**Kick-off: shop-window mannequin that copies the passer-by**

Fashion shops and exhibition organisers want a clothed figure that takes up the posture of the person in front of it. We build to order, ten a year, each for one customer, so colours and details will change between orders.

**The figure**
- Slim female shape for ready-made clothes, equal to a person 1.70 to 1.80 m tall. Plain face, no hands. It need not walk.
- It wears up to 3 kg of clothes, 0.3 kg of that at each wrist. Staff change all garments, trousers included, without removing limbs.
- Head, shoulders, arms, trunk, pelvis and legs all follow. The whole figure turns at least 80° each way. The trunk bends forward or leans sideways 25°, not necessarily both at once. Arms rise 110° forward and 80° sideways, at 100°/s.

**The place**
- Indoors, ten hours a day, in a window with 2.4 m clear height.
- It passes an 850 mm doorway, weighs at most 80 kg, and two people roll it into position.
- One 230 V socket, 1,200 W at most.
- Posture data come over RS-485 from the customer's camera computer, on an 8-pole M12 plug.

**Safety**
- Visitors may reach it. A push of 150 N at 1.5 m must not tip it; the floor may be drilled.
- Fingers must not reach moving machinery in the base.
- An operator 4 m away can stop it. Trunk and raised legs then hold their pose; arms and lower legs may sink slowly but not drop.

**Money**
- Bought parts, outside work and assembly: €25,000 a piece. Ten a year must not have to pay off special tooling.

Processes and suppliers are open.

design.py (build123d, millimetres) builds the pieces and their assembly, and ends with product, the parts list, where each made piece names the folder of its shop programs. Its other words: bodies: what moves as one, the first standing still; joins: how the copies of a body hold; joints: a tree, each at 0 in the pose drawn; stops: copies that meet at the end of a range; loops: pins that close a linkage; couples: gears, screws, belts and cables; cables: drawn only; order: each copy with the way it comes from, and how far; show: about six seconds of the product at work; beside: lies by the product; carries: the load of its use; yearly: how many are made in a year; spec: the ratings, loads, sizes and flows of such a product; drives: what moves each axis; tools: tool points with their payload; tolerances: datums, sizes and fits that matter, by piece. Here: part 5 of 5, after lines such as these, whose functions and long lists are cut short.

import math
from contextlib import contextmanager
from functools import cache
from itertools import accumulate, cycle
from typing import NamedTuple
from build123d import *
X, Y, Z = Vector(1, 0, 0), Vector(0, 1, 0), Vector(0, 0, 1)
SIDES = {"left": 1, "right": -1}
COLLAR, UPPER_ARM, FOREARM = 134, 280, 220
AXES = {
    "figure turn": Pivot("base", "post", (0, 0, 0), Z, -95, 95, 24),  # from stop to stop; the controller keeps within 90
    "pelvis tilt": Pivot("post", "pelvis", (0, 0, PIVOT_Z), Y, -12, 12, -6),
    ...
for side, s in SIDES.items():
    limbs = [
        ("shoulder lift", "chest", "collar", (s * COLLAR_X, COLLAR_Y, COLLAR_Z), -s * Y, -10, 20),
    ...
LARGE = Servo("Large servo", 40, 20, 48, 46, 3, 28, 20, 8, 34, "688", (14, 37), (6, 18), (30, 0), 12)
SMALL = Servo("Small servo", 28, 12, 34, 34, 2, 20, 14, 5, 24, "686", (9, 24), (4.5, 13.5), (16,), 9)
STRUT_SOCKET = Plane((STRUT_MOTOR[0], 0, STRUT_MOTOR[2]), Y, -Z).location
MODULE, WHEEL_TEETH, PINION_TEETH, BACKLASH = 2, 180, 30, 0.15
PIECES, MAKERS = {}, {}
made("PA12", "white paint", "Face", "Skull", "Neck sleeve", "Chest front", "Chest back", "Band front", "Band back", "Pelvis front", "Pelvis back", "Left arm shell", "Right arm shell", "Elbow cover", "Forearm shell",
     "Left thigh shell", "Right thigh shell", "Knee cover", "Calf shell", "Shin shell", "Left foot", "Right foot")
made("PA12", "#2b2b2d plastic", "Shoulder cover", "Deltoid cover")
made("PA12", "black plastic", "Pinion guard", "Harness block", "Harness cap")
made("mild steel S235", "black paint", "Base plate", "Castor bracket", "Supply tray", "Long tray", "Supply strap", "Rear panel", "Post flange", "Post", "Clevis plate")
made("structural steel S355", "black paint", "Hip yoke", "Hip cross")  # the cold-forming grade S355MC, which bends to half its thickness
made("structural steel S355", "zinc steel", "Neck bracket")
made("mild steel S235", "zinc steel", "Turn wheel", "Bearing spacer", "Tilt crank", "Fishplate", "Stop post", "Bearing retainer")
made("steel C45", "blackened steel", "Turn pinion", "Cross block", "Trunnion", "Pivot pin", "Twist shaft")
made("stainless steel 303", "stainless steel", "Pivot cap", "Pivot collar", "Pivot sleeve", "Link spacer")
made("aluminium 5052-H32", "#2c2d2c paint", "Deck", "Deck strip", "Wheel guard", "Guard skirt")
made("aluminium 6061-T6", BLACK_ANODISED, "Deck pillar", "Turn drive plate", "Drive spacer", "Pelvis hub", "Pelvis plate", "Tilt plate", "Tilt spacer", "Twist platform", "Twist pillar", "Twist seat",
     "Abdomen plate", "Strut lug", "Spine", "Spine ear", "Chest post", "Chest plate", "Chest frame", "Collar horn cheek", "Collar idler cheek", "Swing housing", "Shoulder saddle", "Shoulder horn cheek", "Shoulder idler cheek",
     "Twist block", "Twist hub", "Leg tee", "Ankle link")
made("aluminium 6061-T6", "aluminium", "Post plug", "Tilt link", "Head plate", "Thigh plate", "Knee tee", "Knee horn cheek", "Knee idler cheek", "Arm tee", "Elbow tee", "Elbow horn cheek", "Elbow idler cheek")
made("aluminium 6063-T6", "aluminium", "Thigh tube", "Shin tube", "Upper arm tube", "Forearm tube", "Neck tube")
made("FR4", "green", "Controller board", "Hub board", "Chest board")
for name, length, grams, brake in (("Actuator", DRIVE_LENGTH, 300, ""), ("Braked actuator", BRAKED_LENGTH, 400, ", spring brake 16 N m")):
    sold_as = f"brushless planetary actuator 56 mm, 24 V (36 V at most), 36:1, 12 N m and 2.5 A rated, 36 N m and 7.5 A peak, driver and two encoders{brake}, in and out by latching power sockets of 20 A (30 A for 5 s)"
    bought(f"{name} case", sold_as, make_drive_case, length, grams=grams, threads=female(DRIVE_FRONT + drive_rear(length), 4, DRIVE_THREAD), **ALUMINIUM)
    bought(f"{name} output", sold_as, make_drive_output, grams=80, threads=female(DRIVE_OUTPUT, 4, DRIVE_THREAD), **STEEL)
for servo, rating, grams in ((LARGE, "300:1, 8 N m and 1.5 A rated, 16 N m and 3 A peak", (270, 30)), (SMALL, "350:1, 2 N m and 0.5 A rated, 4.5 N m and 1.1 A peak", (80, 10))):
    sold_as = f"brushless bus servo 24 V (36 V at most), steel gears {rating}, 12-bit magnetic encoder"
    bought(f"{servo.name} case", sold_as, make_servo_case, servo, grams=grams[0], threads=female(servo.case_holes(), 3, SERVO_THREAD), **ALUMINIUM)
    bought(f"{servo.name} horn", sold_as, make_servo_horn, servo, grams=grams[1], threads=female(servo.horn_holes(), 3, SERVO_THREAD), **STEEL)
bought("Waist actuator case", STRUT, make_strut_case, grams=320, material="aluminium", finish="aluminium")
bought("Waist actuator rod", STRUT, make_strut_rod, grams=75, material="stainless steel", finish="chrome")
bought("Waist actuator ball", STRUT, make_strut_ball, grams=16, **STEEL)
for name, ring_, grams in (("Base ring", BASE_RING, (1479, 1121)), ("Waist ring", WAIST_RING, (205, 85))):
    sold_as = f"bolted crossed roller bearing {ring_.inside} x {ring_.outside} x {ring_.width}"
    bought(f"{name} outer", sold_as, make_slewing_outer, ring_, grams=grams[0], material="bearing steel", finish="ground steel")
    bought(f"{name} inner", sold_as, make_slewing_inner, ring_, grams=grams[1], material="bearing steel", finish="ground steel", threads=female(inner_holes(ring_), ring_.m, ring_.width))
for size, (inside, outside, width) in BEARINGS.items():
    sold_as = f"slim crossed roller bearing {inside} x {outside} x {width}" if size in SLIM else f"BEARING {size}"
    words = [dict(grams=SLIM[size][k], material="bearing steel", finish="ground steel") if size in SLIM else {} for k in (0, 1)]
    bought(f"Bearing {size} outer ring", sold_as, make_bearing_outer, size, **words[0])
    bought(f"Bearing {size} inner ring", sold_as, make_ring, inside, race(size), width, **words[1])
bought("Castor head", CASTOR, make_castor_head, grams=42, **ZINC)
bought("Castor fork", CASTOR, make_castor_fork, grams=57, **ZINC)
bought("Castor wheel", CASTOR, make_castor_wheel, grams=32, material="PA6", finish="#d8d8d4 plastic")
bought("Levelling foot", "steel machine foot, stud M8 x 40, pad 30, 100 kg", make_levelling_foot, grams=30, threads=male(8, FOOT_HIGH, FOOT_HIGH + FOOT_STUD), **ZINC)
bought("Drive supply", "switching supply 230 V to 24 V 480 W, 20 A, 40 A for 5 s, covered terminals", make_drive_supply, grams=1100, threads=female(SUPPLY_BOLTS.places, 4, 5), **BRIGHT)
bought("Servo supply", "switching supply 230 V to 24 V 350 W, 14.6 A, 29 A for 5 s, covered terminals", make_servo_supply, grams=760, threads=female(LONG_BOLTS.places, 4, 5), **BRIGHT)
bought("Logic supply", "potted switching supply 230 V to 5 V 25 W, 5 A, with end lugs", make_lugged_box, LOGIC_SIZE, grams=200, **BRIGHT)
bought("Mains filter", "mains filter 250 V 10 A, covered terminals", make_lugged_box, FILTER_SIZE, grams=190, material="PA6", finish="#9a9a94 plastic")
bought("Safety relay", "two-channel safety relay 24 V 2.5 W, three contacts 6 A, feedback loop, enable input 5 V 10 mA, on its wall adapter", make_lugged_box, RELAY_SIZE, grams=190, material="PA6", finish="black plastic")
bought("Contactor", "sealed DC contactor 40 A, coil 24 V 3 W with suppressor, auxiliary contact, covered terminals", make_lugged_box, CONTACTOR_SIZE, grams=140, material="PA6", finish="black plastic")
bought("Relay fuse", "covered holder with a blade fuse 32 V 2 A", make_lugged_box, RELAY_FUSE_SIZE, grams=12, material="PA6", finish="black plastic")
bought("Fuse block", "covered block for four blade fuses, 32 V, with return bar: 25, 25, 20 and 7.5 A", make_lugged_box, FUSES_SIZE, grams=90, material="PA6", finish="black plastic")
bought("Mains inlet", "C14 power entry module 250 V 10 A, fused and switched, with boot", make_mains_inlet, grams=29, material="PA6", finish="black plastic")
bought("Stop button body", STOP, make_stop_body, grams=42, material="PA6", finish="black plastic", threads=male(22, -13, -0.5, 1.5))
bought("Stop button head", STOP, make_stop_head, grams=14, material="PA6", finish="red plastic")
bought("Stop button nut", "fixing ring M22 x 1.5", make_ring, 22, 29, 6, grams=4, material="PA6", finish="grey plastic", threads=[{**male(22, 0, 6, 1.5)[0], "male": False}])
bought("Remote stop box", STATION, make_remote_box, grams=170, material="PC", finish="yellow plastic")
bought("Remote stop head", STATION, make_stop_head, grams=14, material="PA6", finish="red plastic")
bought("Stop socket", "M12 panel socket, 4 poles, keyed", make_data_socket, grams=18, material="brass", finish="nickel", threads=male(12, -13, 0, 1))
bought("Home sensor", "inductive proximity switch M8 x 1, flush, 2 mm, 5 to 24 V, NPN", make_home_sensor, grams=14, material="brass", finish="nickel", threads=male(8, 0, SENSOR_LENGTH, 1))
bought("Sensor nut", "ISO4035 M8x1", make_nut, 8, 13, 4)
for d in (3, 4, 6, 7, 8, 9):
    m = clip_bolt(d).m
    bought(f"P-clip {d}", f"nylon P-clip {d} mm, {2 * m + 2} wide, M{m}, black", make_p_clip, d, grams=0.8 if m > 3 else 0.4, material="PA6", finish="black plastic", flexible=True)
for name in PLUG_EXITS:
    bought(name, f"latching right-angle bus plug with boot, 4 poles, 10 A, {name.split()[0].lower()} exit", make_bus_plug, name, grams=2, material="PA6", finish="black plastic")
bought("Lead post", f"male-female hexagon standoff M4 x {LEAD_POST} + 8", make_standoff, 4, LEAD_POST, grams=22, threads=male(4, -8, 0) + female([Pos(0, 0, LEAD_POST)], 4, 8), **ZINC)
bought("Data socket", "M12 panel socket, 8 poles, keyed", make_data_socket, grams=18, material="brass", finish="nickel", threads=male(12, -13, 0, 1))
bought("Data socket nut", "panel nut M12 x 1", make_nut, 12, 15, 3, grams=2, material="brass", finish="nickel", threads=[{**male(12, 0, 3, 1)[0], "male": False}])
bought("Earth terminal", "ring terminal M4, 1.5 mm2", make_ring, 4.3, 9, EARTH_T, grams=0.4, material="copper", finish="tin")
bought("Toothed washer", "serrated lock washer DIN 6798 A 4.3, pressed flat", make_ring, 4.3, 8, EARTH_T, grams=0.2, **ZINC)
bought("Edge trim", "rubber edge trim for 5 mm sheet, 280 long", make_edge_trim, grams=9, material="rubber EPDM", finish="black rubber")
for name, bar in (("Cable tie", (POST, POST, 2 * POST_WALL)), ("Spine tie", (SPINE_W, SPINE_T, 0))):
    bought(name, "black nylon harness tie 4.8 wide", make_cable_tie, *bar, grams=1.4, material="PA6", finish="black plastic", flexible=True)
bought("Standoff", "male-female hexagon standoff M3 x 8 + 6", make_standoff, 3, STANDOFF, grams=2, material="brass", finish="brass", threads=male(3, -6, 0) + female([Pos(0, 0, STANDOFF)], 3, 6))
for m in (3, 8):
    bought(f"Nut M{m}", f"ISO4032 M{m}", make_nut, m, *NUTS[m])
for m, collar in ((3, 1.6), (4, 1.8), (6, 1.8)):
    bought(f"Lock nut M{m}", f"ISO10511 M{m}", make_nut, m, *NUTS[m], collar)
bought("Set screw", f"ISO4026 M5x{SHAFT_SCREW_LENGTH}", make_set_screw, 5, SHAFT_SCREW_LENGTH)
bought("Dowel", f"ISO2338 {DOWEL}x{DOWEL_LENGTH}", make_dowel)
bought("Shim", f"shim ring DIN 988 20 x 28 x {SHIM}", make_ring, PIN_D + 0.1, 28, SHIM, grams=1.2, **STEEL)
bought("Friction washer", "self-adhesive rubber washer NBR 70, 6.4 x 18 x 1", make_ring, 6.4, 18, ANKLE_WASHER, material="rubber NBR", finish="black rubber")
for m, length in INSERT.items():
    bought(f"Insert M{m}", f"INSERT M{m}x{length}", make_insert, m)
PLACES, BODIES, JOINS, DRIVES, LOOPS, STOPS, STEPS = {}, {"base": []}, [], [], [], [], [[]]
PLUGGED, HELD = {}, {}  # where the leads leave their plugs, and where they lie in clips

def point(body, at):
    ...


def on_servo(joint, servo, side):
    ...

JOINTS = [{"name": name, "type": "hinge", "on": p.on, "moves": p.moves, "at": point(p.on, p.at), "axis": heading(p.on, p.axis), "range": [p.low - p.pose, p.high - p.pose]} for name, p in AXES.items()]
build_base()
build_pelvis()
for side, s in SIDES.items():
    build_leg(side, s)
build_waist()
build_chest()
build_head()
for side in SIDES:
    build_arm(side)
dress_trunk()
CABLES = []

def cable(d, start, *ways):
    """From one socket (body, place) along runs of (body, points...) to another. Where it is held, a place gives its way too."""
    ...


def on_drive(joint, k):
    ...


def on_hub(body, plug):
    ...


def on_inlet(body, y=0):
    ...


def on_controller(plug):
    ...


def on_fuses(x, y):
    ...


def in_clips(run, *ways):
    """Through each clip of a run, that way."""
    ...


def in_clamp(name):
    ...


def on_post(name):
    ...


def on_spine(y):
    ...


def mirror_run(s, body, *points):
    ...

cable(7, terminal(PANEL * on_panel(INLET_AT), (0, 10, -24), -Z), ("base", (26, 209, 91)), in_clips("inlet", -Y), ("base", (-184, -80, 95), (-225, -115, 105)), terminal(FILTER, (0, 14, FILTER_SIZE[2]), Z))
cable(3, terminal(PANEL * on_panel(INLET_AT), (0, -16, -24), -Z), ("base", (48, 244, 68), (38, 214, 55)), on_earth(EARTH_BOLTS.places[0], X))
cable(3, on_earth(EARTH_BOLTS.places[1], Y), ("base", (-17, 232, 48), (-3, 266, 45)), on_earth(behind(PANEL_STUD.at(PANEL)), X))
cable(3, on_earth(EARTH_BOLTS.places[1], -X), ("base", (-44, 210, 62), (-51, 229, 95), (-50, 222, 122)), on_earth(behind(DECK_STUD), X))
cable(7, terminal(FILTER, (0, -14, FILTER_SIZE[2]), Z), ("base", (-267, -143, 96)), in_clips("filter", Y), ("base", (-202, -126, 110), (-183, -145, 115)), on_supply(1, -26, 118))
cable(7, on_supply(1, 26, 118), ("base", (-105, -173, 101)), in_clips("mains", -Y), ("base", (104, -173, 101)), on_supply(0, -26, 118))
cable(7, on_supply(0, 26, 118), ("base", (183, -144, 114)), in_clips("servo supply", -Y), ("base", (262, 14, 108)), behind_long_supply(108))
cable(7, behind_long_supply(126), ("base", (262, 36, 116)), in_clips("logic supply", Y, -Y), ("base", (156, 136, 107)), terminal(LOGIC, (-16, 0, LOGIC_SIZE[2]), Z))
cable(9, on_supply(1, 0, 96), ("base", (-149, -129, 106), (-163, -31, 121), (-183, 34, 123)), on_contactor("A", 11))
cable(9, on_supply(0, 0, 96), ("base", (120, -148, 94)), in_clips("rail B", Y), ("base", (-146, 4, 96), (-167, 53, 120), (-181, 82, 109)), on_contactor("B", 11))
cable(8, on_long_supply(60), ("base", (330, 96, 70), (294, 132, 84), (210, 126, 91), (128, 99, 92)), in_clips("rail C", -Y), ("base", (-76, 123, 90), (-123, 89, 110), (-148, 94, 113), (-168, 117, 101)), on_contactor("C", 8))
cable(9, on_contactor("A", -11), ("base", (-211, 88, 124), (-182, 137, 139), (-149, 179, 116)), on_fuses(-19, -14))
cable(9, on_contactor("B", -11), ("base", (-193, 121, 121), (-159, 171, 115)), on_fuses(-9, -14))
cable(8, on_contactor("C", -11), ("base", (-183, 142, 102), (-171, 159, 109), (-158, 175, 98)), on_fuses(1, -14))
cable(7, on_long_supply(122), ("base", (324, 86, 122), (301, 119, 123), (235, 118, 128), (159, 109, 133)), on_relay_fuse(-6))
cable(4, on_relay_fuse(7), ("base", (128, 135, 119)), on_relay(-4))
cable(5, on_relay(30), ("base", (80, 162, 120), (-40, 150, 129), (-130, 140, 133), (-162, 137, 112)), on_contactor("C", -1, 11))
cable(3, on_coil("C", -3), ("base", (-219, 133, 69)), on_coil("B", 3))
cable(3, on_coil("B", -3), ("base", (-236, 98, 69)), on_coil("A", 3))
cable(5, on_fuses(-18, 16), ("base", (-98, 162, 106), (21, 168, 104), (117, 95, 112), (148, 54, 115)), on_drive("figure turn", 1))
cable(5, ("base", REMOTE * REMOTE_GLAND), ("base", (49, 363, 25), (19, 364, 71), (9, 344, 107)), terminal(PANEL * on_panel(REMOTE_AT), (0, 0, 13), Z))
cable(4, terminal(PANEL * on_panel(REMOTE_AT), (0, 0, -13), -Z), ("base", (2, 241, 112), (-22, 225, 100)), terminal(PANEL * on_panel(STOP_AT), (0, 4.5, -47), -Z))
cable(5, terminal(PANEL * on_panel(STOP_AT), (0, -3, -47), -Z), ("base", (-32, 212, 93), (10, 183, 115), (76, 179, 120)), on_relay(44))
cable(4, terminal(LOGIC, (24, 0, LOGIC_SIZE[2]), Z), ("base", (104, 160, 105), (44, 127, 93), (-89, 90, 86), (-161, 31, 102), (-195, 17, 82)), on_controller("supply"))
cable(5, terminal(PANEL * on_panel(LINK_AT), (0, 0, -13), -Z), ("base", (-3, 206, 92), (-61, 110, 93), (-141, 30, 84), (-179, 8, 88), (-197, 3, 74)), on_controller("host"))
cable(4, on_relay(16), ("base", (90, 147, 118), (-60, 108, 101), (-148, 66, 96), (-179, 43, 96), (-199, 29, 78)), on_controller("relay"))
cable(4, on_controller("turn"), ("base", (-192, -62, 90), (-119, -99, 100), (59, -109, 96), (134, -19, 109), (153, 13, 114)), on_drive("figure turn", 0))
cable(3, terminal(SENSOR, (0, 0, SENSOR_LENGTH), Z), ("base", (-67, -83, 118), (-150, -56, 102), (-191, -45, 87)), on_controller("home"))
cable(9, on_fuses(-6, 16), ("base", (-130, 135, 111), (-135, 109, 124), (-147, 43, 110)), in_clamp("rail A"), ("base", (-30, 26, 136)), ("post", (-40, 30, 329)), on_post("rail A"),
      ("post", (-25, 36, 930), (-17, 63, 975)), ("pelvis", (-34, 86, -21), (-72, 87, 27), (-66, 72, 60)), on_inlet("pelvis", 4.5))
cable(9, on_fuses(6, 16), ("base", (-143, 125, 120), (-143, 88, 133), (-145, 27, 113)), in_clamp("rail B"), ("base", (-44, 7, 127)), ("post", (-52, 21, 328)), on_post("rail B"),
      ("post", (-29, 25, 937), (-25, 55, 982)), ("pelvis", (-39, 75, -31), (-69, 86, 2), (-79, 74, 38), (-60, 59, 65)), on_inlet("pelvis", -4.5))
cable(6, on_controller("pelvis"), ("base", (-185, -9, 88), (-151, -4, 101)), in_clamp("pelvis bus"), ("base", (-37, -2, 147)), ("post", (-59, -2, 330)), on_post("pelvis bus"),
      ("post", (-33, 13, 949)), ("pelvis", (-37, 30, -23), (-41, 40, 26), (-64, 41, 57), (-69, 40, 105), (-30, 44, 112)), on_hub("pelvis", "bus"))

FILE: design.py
cable(8, on_fuses(18, 16), ("base", (-154, 106, 118), (-157, 73, 127), (-154, 33, 125), (-141, 0, 114)), in_clamp("rail C"), ("base", (-44, -8, 129)), ("post", (-47, -12, 329)), on_post("rail C"),
      ("post", (-34, -11, 957)), ("pelvis", (-32, -26, -8), (-55, -28, 43), (-60, -22, 106)), ("abdomen", (-60, 14, -156)), on_spine(4), ("abdomen", (-28, 4, -40)), ("chest", (-49, -11, 21), (-75, -24, 89)), on_inlet("chest"))
cable(6, on_controller("chest"), ("base", (-182, -26, 89), (-154, -24, 99)), in_clamp("chest bus"), ("base", (-27, -26, 147)), ("post", (-38, -22, 330)), on_post("chest bus"),
      ("post", (-28, -26, 962)), ("pelvis", (-36, -34, -7), (-52, -36, 43), (-47, -37, 103)), ("abdomen", (-51, -17, -149)), on_spine(-4), ("abdomen", (-28, -17, -39)),
      ("chest", (-20, -25, 6), (-13, -29, 38), (-8, -44, 68), (-15, -40, 93)), on_hub("chest", "bus"))
# Trunk.
cable(4, on_hub("pelvis", "trunk 1"), ("pelvis", (-12, 75, 97), (-3, 68, 105), (10, 52, 100)), on_drive("trunk twist", 0))
cable(4, on_drive("trunk twist", 1), ("pelvis", (-27, 51, 91), (-48, 21, 98), (-46, -68, 92), (-22, -96, 88)), on_drive("pelvis tilt", 1))
cable(4, on_hub("pelvis", "trunk 2"), ("pelvis", (11, 63, 113), (-27, 64, 130), (-62, 26, 122)), ("abdomen", (-77, -16, -187), (-61, -73, -192), (-55, -89, -178)), ("right waist actuator", STRUT_SOCKET))
cable(4, on_hub("pelvis", "trunk 3"), ("pelvis", (18, 67, 115), (50, 43, 132)), ("abdomen", (60, -2, -192), (52, -34, -194), (57, -78, -191), (54, -90, -176)), ("left waist actuator", STRUT_SOCKET))
cable(4, on_hub("chest", "trunk 1"), ("chest", (-12, -31, 137), (-4, -38, 148)), on_servo("left shoulder lift", LARGE, -1))
cable(4, on_hub("chest", "trunk 3"), ("chest", (17, -36, 139), (11, -42, 149), (0, -40, 157)), on_servo("right shoulder lift", LARGE, -1))
cable(3, on_hub("chest", "trunk 2"), ("chest", (4, -58, 138), (17, -74, 166), (22, -70, 220)), on_servo("neck turn", SMALL, -1))
cable(3, on_servo("neck turn", SMALL, 1), ("chest", (28, -1, 250), (20, -14, 286), (23, -40, 311)), ("neck", (20, -13, -41)), in_clips("neck", -Y), ("neck", (24, 22, -23), (8, 27, -24)), on_servo("neck nod", SMALL, -1))
# The lean servo's lead branches off in the nod servo's rear plug; the front socket, which the nodding head comes down on, stays empty.
cable(3, on_servo("neck nod", SMALL, -1), ("neck", (9, 28, -18), (25, 16, -5)), ("head", (32, -17, 6), (31, -38, 20)), on_servo("neck lean", SMALL, 1))
# Limbs: each lead is longer than its joint's widest way, and clips keep its pull off the servos' plugs.
cable(6, on_hub("pelvis", "left"), ("pelvis", (35, 44, 97), (78, 26, 100)), on_drive("left hip twist", 0))
cable(6, on_hub("pelvis", "right"), ("pelvis", (-10, 60, 132), (-82, 47, 115)), on_drive("right hip twist", 1))
cable(4, on_hub("chest", "left"), ("chest", (46, -49, 92), (65, -21, 120), (62, -8, 147)), PLUGGED["left shoulder swing", 1])
cable(4, on_hub("chest", "right"), ("chest", (-19, -45, 97), (-58, -20, 109), (-59, -13, 146)), PLUGGED["right shoulder swing", -1])
for side, s in SIDES.items():
    far = (1 + s) // 2
    cable(6, on_drive(f"{side} hip twist", far), mirror_run(s, "pelvis", (107, 24, 100), (100, 47, 92), (86, 57, 65)), mirror_run(s, f"{side} hip yoke", (-36, 97, 45), (-44, 95, 28), (-40, 94, 14)),
          on_drive(f"{side} hip spread", 1 - far))
    cable(6, on_drive(f"{side} hip spread", far), mirror_run(s, f"{side} hip yoke", (-44, 90, -17), (-49, 67, -51)), mirror_run(s, f"{side} hip cross", (-49, 33, -65), (-38, 11, -54)),
          on_drive(f"{side} hip swing", far))  # into the rear socket; the knee's lead leaves by the front one, so that the two don't cross
    cable(6, on_drive(f"{side} hip swing", 1 - far), mirror_run(s, f"{side} thigh", (-14, -67, -94), (-6, -72, -113), (21, -42, -160)), in_clips(f"{side} thigh", -s * Y),
          mirror_run(s, f"{side} thigh", (14, -19, -262), (0, -27, -292), (-2, -46, -339)), on_servo(f"{side} knee", LARGE, 1))
    cable(4, PLUGGED[f"{side} shoulder swing", -s], mirror_run(s, f"{side} collar", (74, -25, -42)), in_clips(f"{side} collar", -s * Y), mirror_run(s, f"{side} collar", (79, 26, -35)),
          mirror_run(s, f"{side} shoulder", (-46, 46, 4), (-27, 52, 2), (-21, 50, -14), (-33, 37, -28)), in_clips(f"{side} saddle", s * Y), PLUGGED[f"{side} shoulder spread", 1])
    cable(3, PLUGGED[f"{side} shoulder spread", -1], in_clips(f"{side} spread", -s * Y), mirror_run(s, f"{side} shoulder", (17, 19, 24), (3, 38, 18), (-14, 36, -1)), mirror_run(s, f"{side} arm fork", (-8, 35, -24), (17, 32, -43)),
          on_servo(f"{side} arm twist", SMALL, -s))
    cable(3, on_servo(f"{side} arm twist", SMALL, s), mirror_run(s, f"{side} arm fork", (19, -30, -80), (31, -3, -103)), in_clips(f"{side} upper arm", -s * Y),
          mirror_run(s, f"{side} upper arm", (15, -3, -182), (15, 6, -203), (0, 30, -228)), on_servo(f"{side} elbow", SMALL, -1))


def posture(seconds, **angles):
    return {"move": {name.replace("_", " "): angle - AXES[name.replace("_", " ")].pose for name, angle in angles.items()}, "seconds": seconds}


SHOW = [
    posture(1.5, figure_turn=0, pelvis_tilt=2, trunk_lean=-10, trunk_twist=12, trunk_bend=2, neck_lean=8, neck_turn=-25, left_hip_spread=8, right_hip_spread=1, left_hip_swing=26, left_knee=22, right_hip_swing=-4,
            left_shoulder_spread=14, left_elbow=95, left_shoulder_swing=25, right_shoulder_spread=35, right_shoulder_lift=6),
    posture(1.8, figure_turn=-30, pelvis_tilt=0, trunk_twist=-28, neck_turn=25, neck_nod=-10, right_shoulder_swing=85, right_shoulder_spread=20, right_shoulder_lift=10, right_arm_twist=0, right_elbow=100,
            left_shoulder_spread=60, left_shoulder_swing=0, left_arm_twist=-40, left_elbow=60, right_hip_spread=5, left_hip_twist=-18, left_hip_swing=35, left_knee=65),
    posture(1.7, figure_turn=15, pelvis_tilt=-4, trunk_twist=25, trunk_lean=6, trunk_bend=15, neck_turn=0, neck_nod=10, neck_lean=-8, left_hip_spread=-4, left_hip_twist=-5, left_hip_swing=-4, left_knee=3,
            right_hip_spread=10, right_hip_swing=28, right_knee=40, right_hip_twist=-20, right_shoulder_swing=-20, right_elbow=30, right_shoulder_lift=0, left_shoulder_swing=50, left_shoulder_spread=20, left_shoulder_lift=10, left_arm_twist=20),
    {"move": {name: 0 for name in AXES if "ankle" not in name}, "seconds": 1.5},
]

def copies(piece):
    maker, *sizes = MAKERS[piece]
    shape = maker(*sizes)
    return [place * shape for place in PLACES[piece]]


if __name__ == "__main__":
    assembly = Compound(children=[
        *copies("Face"),  # Face
        *copies("Skull"),  # Skull
        *copies("Neck sleeve"),  # Neck sleeve
        *copies("Chest front"),  # Chest front
        *copies("Chest back"),  # Chest back
        *copies("Band front"),  # Band front
        *copies("Band back"),  # Band back
        *copies("Pelvis front"),  # Pelvis front
        *copies("Pelvis back"),  # Pelvis back
        *copies("Left arm shell"),  # Left arm shell
        *copies("Right arm shell"),  # Right arm shell
        *copies("Elbow cover"),  # Elbow cover
        *copies("Forearm shell"),  # Forearm shell
        *copies("Left thigh shell"),  # Left thigh shell
        *copies("Right thigh shell"),  # Right thigh shell
        *copies("Knee cover"),  # Knee cover
        *copies("Calf shell"),  # Calf shell
        *copies("Shin shell"),  # Shin shell
        *copies("Left foot"),  # Left foot
        *copies("Right foot"),  # Right foot
        *copies("Shoulder cover"),  # Shoulder cover
        *copies("Deltoid cover"),  # Deltoid cover
        *copies("Pinion guard"),  # Pinion guard
        *copies("Harness block"),  # Harness block
        *copies("Harness cap"),  # Harness cap
        *copies("Base plate"),  # Base plate
        *copies("Castor bracket"),  # Castor bracket
        *copies("Supply tray"),  # Supply tray
        *copies("Long tray"),  # Long tray
        *copies("Supply strap"),  # Supply strap
        *copies("Rear panel"),  # Rear panel
        *copies("Post flange"),  # Post flange
        *copies("Post"),  # Post
        *copies("Clevis plate"),  # Clevis plate
        *copies("Hip yoke"),  # Hip yoke
        *copies("Hip cross"),  # Hip cross
        *copies("Neck bracket"),  # Neck bracket
        *copies("Turn wheel"),  # Turn wheel
        *copies("Bearing spacer"),  # Bearing spacer
        *copies("Tilt crank"),  # Tilt crank
        *copies("Fishplate"),  # Fishplate
        *copies("Stop post"),  # Stop post
        *copies("Bearing retainer"),  # Bearing retainer
        *copies("Turn pinion"),  # Turn pinion
        *copies("Cross block"),  # Cross block
        *copies("Trunnion"),  # Trunnion
        *copies("Pivot pin"),  # Pivot pin
        *copies("Twist shaft"),  # Twist shaft
        *copies("Pivot cap"),  # Pivot cap
        *copies("Pivot collar"),  # Pivot collar
        *copies("Pivot sleeve"),  # Pivot sleeve
        *copies("Link spacer"),  # Link spacer
        *copies("Deck"),  # Deck
        *copies("Deck strip"),  # Deck strip
        *copies("Wheel guard"),  # Wheel guard
        *copies("Guard skirt"),  # Guard skirt
        *copies("Deck pillar"),  # Deck pillar
        *copies("Turn drive plate"),  # Turn drive plate
        *copies("Drive spacer"),  # Drive spacer
        *copies("Pelvis hub"),  # Pelvis hub
        *copies("Pelvis plate"),  # Pelvis plate
        *copies("Tilt plate"),  # Tilt plate
        *copies("Tilt spacer"),  # Tilt spacer
        *copies("Twist platform"),  # Twist platform
        *copies("Twist pillar"),  # Twist pillar
        *copies("Twist seat"),  # Twist seat
        *copies("Abdomen plate"),  # Abdomen plate
        *copies("Strut lug"),  # Strut lug
        *copies("Spine"),  # Spine
        *copies("Spine ear"),  # Spine ear
        *copies("Chest post"),  # Chest post
        *copies("Chest plate"),  # Chest plate
        *copies("Chest frame"),  # Chest frame
        *copies("Collar horn cheek"),  # Collar horn cheek
        *copies("Collar idler cheek"),  # Collar idler cheek
        *copies("Swing housing"),  # Swing housing
        *copies("Shoulder saddle"),  # Shoulder saddle
        *copies("Shoulder horn cheek"),  # Shoulder horn cheek
        *copies("Shoulder idler cheek"),  # Shoulder idler cheek
        *copies("Twist block"),  # Twist block
        *copies("Twist hub"),  # Twist hub
        *copies("Leg tee"),  # Leg tee
        *copies("Ankle link"),  # Ankle link
        *copies("Post plug"),  # Post plug
        *copies("Tilt link"),  # Tilt link
        *copies("Head plate"),  # Head plate
        *copies("Thigh plate"),  # Thigh plate
        *copies("Knee tee"),  # Knee tee
        *copies("Knee horn cheek"),  # Knee horn cheek
        *copies("Knee idler cheek"),  # Knee idler cheek
        *copies("Arm tee"),  # Arm tee
        *copies("Elbow tee"),  # Elbow tee
        *copies("Elbow horn cheek"),  # Elbow horn cheek
        *copies("Elbow idler cheek"),  # Elbow idler cheek
        *copies("Thigh tube"),  # Thigh tube
        *copies("Shin tube"),  # Shin tube
        *copies("Upper arm tube"),  # Upper arm tube
        *copies("Forearm tube"),  # Forearm tube
        *copies("Neck tube"),  # Neck tube
        *copies("Controller board"),  # Controller board
        *copies("Hub board"),  # Hub board
        *copies("Chest board"),  # Chest board
        *copies("Actuator case"),  # Actuator case
        *copies("Actuator output"),  # Actuator output
        *copies("Braked actuator case"),  # Braked actuator case
        *copies("Braked actuator output"),  # Braked actuator output
        *copies("Large servo case"),  # Large servo case
        *copies("Large servo horn"),  # Large servo horn
        *copies("Small servo case"),  # Small servo case
        *copies("Small servo horn"),  # Small servo horn
        *copies("Waist actuator case"),  # Waist actuator case
        *copies("Waist actuator rod"),  # Waist actuator rod
        *copies("Waist actuator ball"),  # Waist actuator ball
        *copies("Base ring outer"),  # Base ring outer
        *copies("Base ring inner"),  # Base ring inner
        *copies("Waist ring outer"),  # Waist ring outer
        *copies("Waist ring inner"),  # Waist ring inner
        *copies("Bearing 625 outer ring"),  # Bearing 625 outer ring
        *copies("Bearing 625 inner ring"),  # Bearing 625 inner ring
        *copies("Bearing 686 outer ring"),  # Bearing 686 outer ring
        *copies("Bearing 686 inner ring"),  # Bearing 686 inner ring
        *copies("Bearing 688 outer ring"),  # Bearing 688 outer ring
        *copies("Bearing 688 inner ring"),  # Bearing 688 inner ring
        *copies("Bearing 6004 outer ring"),  # Bearing 6004 outer ring
        *copies("Bearing 6004 inner ring"),  # Bearing 6004 inner ring
        *copies("Bearing 2005 outer ring"),  # Bearing 2005 outer ring
        *copies("Bearing 2005 inner ring"),  # Bearing 2005 inner ring
        *copies("Bearing 3005 outer ring"),  # Bearing 3005 outer ring
        *copies("Bearing 3005 inner ring"),  # Bearing 3005 inner ring
        *copies("Castor head"),  # Castor head
        *copies("Castor fork"),  # Castor fork
        *copies("Castor wheel"),  # Castor wheel
        *copies("Levelling foot"),  # Levelling foot
        *copies("Drive supply"),  # Drive supply
        *copies("Servo supply"),  # Servo supply
        *copies("Logic supply"),  # Logic supply
        *copies("Mains filter"),  # Mains filter
        *copies("Safety relay"),  # Safety relay
        *copies("Contactor"),  # Contactor
        *copies("Relay fuse"),  # Relay fuse
        *copies("Fuse block"),  # Fuse block
        *copies("Mains inlet"),  # Mains inlet
        *copies("Stop button body"),  # Stop button body
        *copies("Stop button head"),  # Stop button head
        *copies("Stop button nut"),  # Stop button nut
        *copies("Remote stop box"),  # Remote stop box
        *copies("Remote stop head"),  # Remote stop head
        *copies("Stop socket"),  # Stop socket
        *copies("Home sensor"),  # Home sensor
        *copies("Sensor nut"),  # Sensor nut
        *copies("P-clip 3"),  # P-clip 3
        *copies("P-clip 4"),  # P-clip 4
        *copies("P-clip 6"),  # P-clip 6
        *copies("P-clip 7"),  # P-clip 7
        *copies("P-clip 8"),  # P-clip 8
        *copies("P-clip 9"),  # P-clip 9
        *copies("Low plug"),  # Low plug
        *copies("Left plug"),  # Left plug
        *copies("Right plug"),  # Right plug
        *copies("Lead post"),  # Lead post
        *copies("Data socket"),  # Data socket
        *copies("Data socket nut"),  # Data socket nut
        *copies("Earth terminal"),  # Earth terminal
        *copies("Toothed washer"),  # Toothed washer
        *copies("Edge trim"),  # Edge trim
        *copies("Cable tie"),  # Cable tie
        *copies("Spine tie"),  # Spine tie
        *copies("Standoff"),  # Standoff
        *copies("Nut M3"),  # Nut M3
        *copies("Nut M8"),  # Nut M8
        *copies("Lock nut M3"),  # Lock nut M3
        *copies("Lock nut M4"),  # Lock nut M4
        *copies("Lock nut M6"),  # Lock nut M6
        *copies("Set screw"),  # Set screw
        *copies("Dowel"),  # Dowel
        *copies("Shim"),  # Shim
        *copies("Friction washer"),  # Friction washer
        *copies("Insert M3"),  # Insert M3
        *copies("Insert M4"),  # Insert M4
        *copies("Button screw M3x10"),  # Button screw M3x10
        *copies("Button screw M5x16"),  # Button screw M5x16
        *copies("Button screw M8x25"),  # Button screw M8x25
        *copies("Cap screw M10x20"),  # Cap screw M10x20
        *copies("Cap screw M3x10"),  # Cap screw M3x10
        *copies("Cap screw M3x14"),  # Cap screw M3x14
        *copies("Cap screw M3x16"),  # Cap screw M3x16
        *copies("Cap screw M3x6"),  # Cap screw M3x6
        *copies("Cap screw M4x10"),  # Cap screw M4x10
        *copies("Cap screw M4x12"),  # Cap screw M4x12
        *copies("Cap screw M4x16"),  # Cap screw M4x16
        *copies("Cap screw M4x20"),  # Cap screw M4x20
        *copies("Cap screw M4x40"),  # Cap screw M4x40
        *copies("Cap screw M4x6"),  # Cap screw M4x6
        *copies("Cap screw M4x8"),  # Cap screw M4x8
        *copies("Cap screw M5x12"),  # Cap screw M5x12
        *copies("Cap screw M5x20"),  # Cap screw M5x20
        *copies("Cap screw M5x25"),  # Cap screw M5x25
        *copies("Cap screw M5x30"),  # Cap screw M5x30
        *copies("Cap screw M5x50"),  # Cap screw M5x50
        *copies("Cap screw M6x16"),  # Cap screw M6x16
        *copies("Cap screw M6x20"),  # Cap screw M6x20
        *copies("Cap screw M6x40"),  # Cap screw M6x40
        *copies("Cap screw M6x55"),  # Cap screw M6x55
        *copies("Cap screw M8x10"),  # Cap screw M8x10
        *copies("Cap screw M8x20"),  # Cap screw M8x20
        *copies("Cap screw M8x25"),  # Cap screw M8x25
        *copies("Countersunk screw M3x10"),  # Countersunk screw M3x10
        *copies("Countersunk screw M3x12"),  # Countersunk screw M3x12
        *copies("Countersunk screw M3x16"),  # Countersunk screw M3x16
        *copies("Countersunk screw M3x8"),  # Countersunk screw M3x8
        *copies("Countersunk screw M4x10"),  # Countersunk screw M4x10
        *copies("Countersunk screw M4x12"),  # Countersunk screw M4x12
        *copies("Countersunk screw M4x16"),  # Countersunk screw M4x16
        *copies("Countersunk screw M5x16"),  # Countersunk screw M5x16
        *copies("Countersunk screw M5x20"),  # Countersunk screw M5x20
        *copies("Countersunk screw M5x25"),  # Countersunk screw M5x25
    ])

product = {
    "name": "Posture-copying mannequin robot",
    "yearly": 10,
    "pieces": PIECES,
    "bodies": BODIES,
    "joins": JOINS,
    "joints": JOINTS,
    "stops": STOPS,
    "loops": LOOPS,
    "couples": [{"follows": "turn pinion", "drive": "figure turn", "ratio": WHEEL_TEETH / PINION_TEETH, "between": ["Turn pinion-1", "Turn wheel-1"]}],
    "drives": DRIVES,
    "tools": [{"on": f"Forearm shell-{k + 1}", "at": point(f"{side} forearm", (0, 0, -FOREARM)), "payload_kg": 0.3} for k, side in enumerate(SIDES)],  # a sleeve's share of 3 kg of clothes
    "cables": CABLES,
    "order": STEPS[0],
    "show": SHOW,
    "tolerances": {"together": [["Thigh plate", "Leg tee"], ["Knee horn cheek", "Leg tee"]]},
    "carries": [{"on": ["Shoulder cover-1", "Shoulder cover-2"], "newtons": 30}],
    "beside": ["Remote stop box-1", "Remote stop head-1"],
    "spec": {"grams": 59000, "volts": 230, "watts": 1200},
}
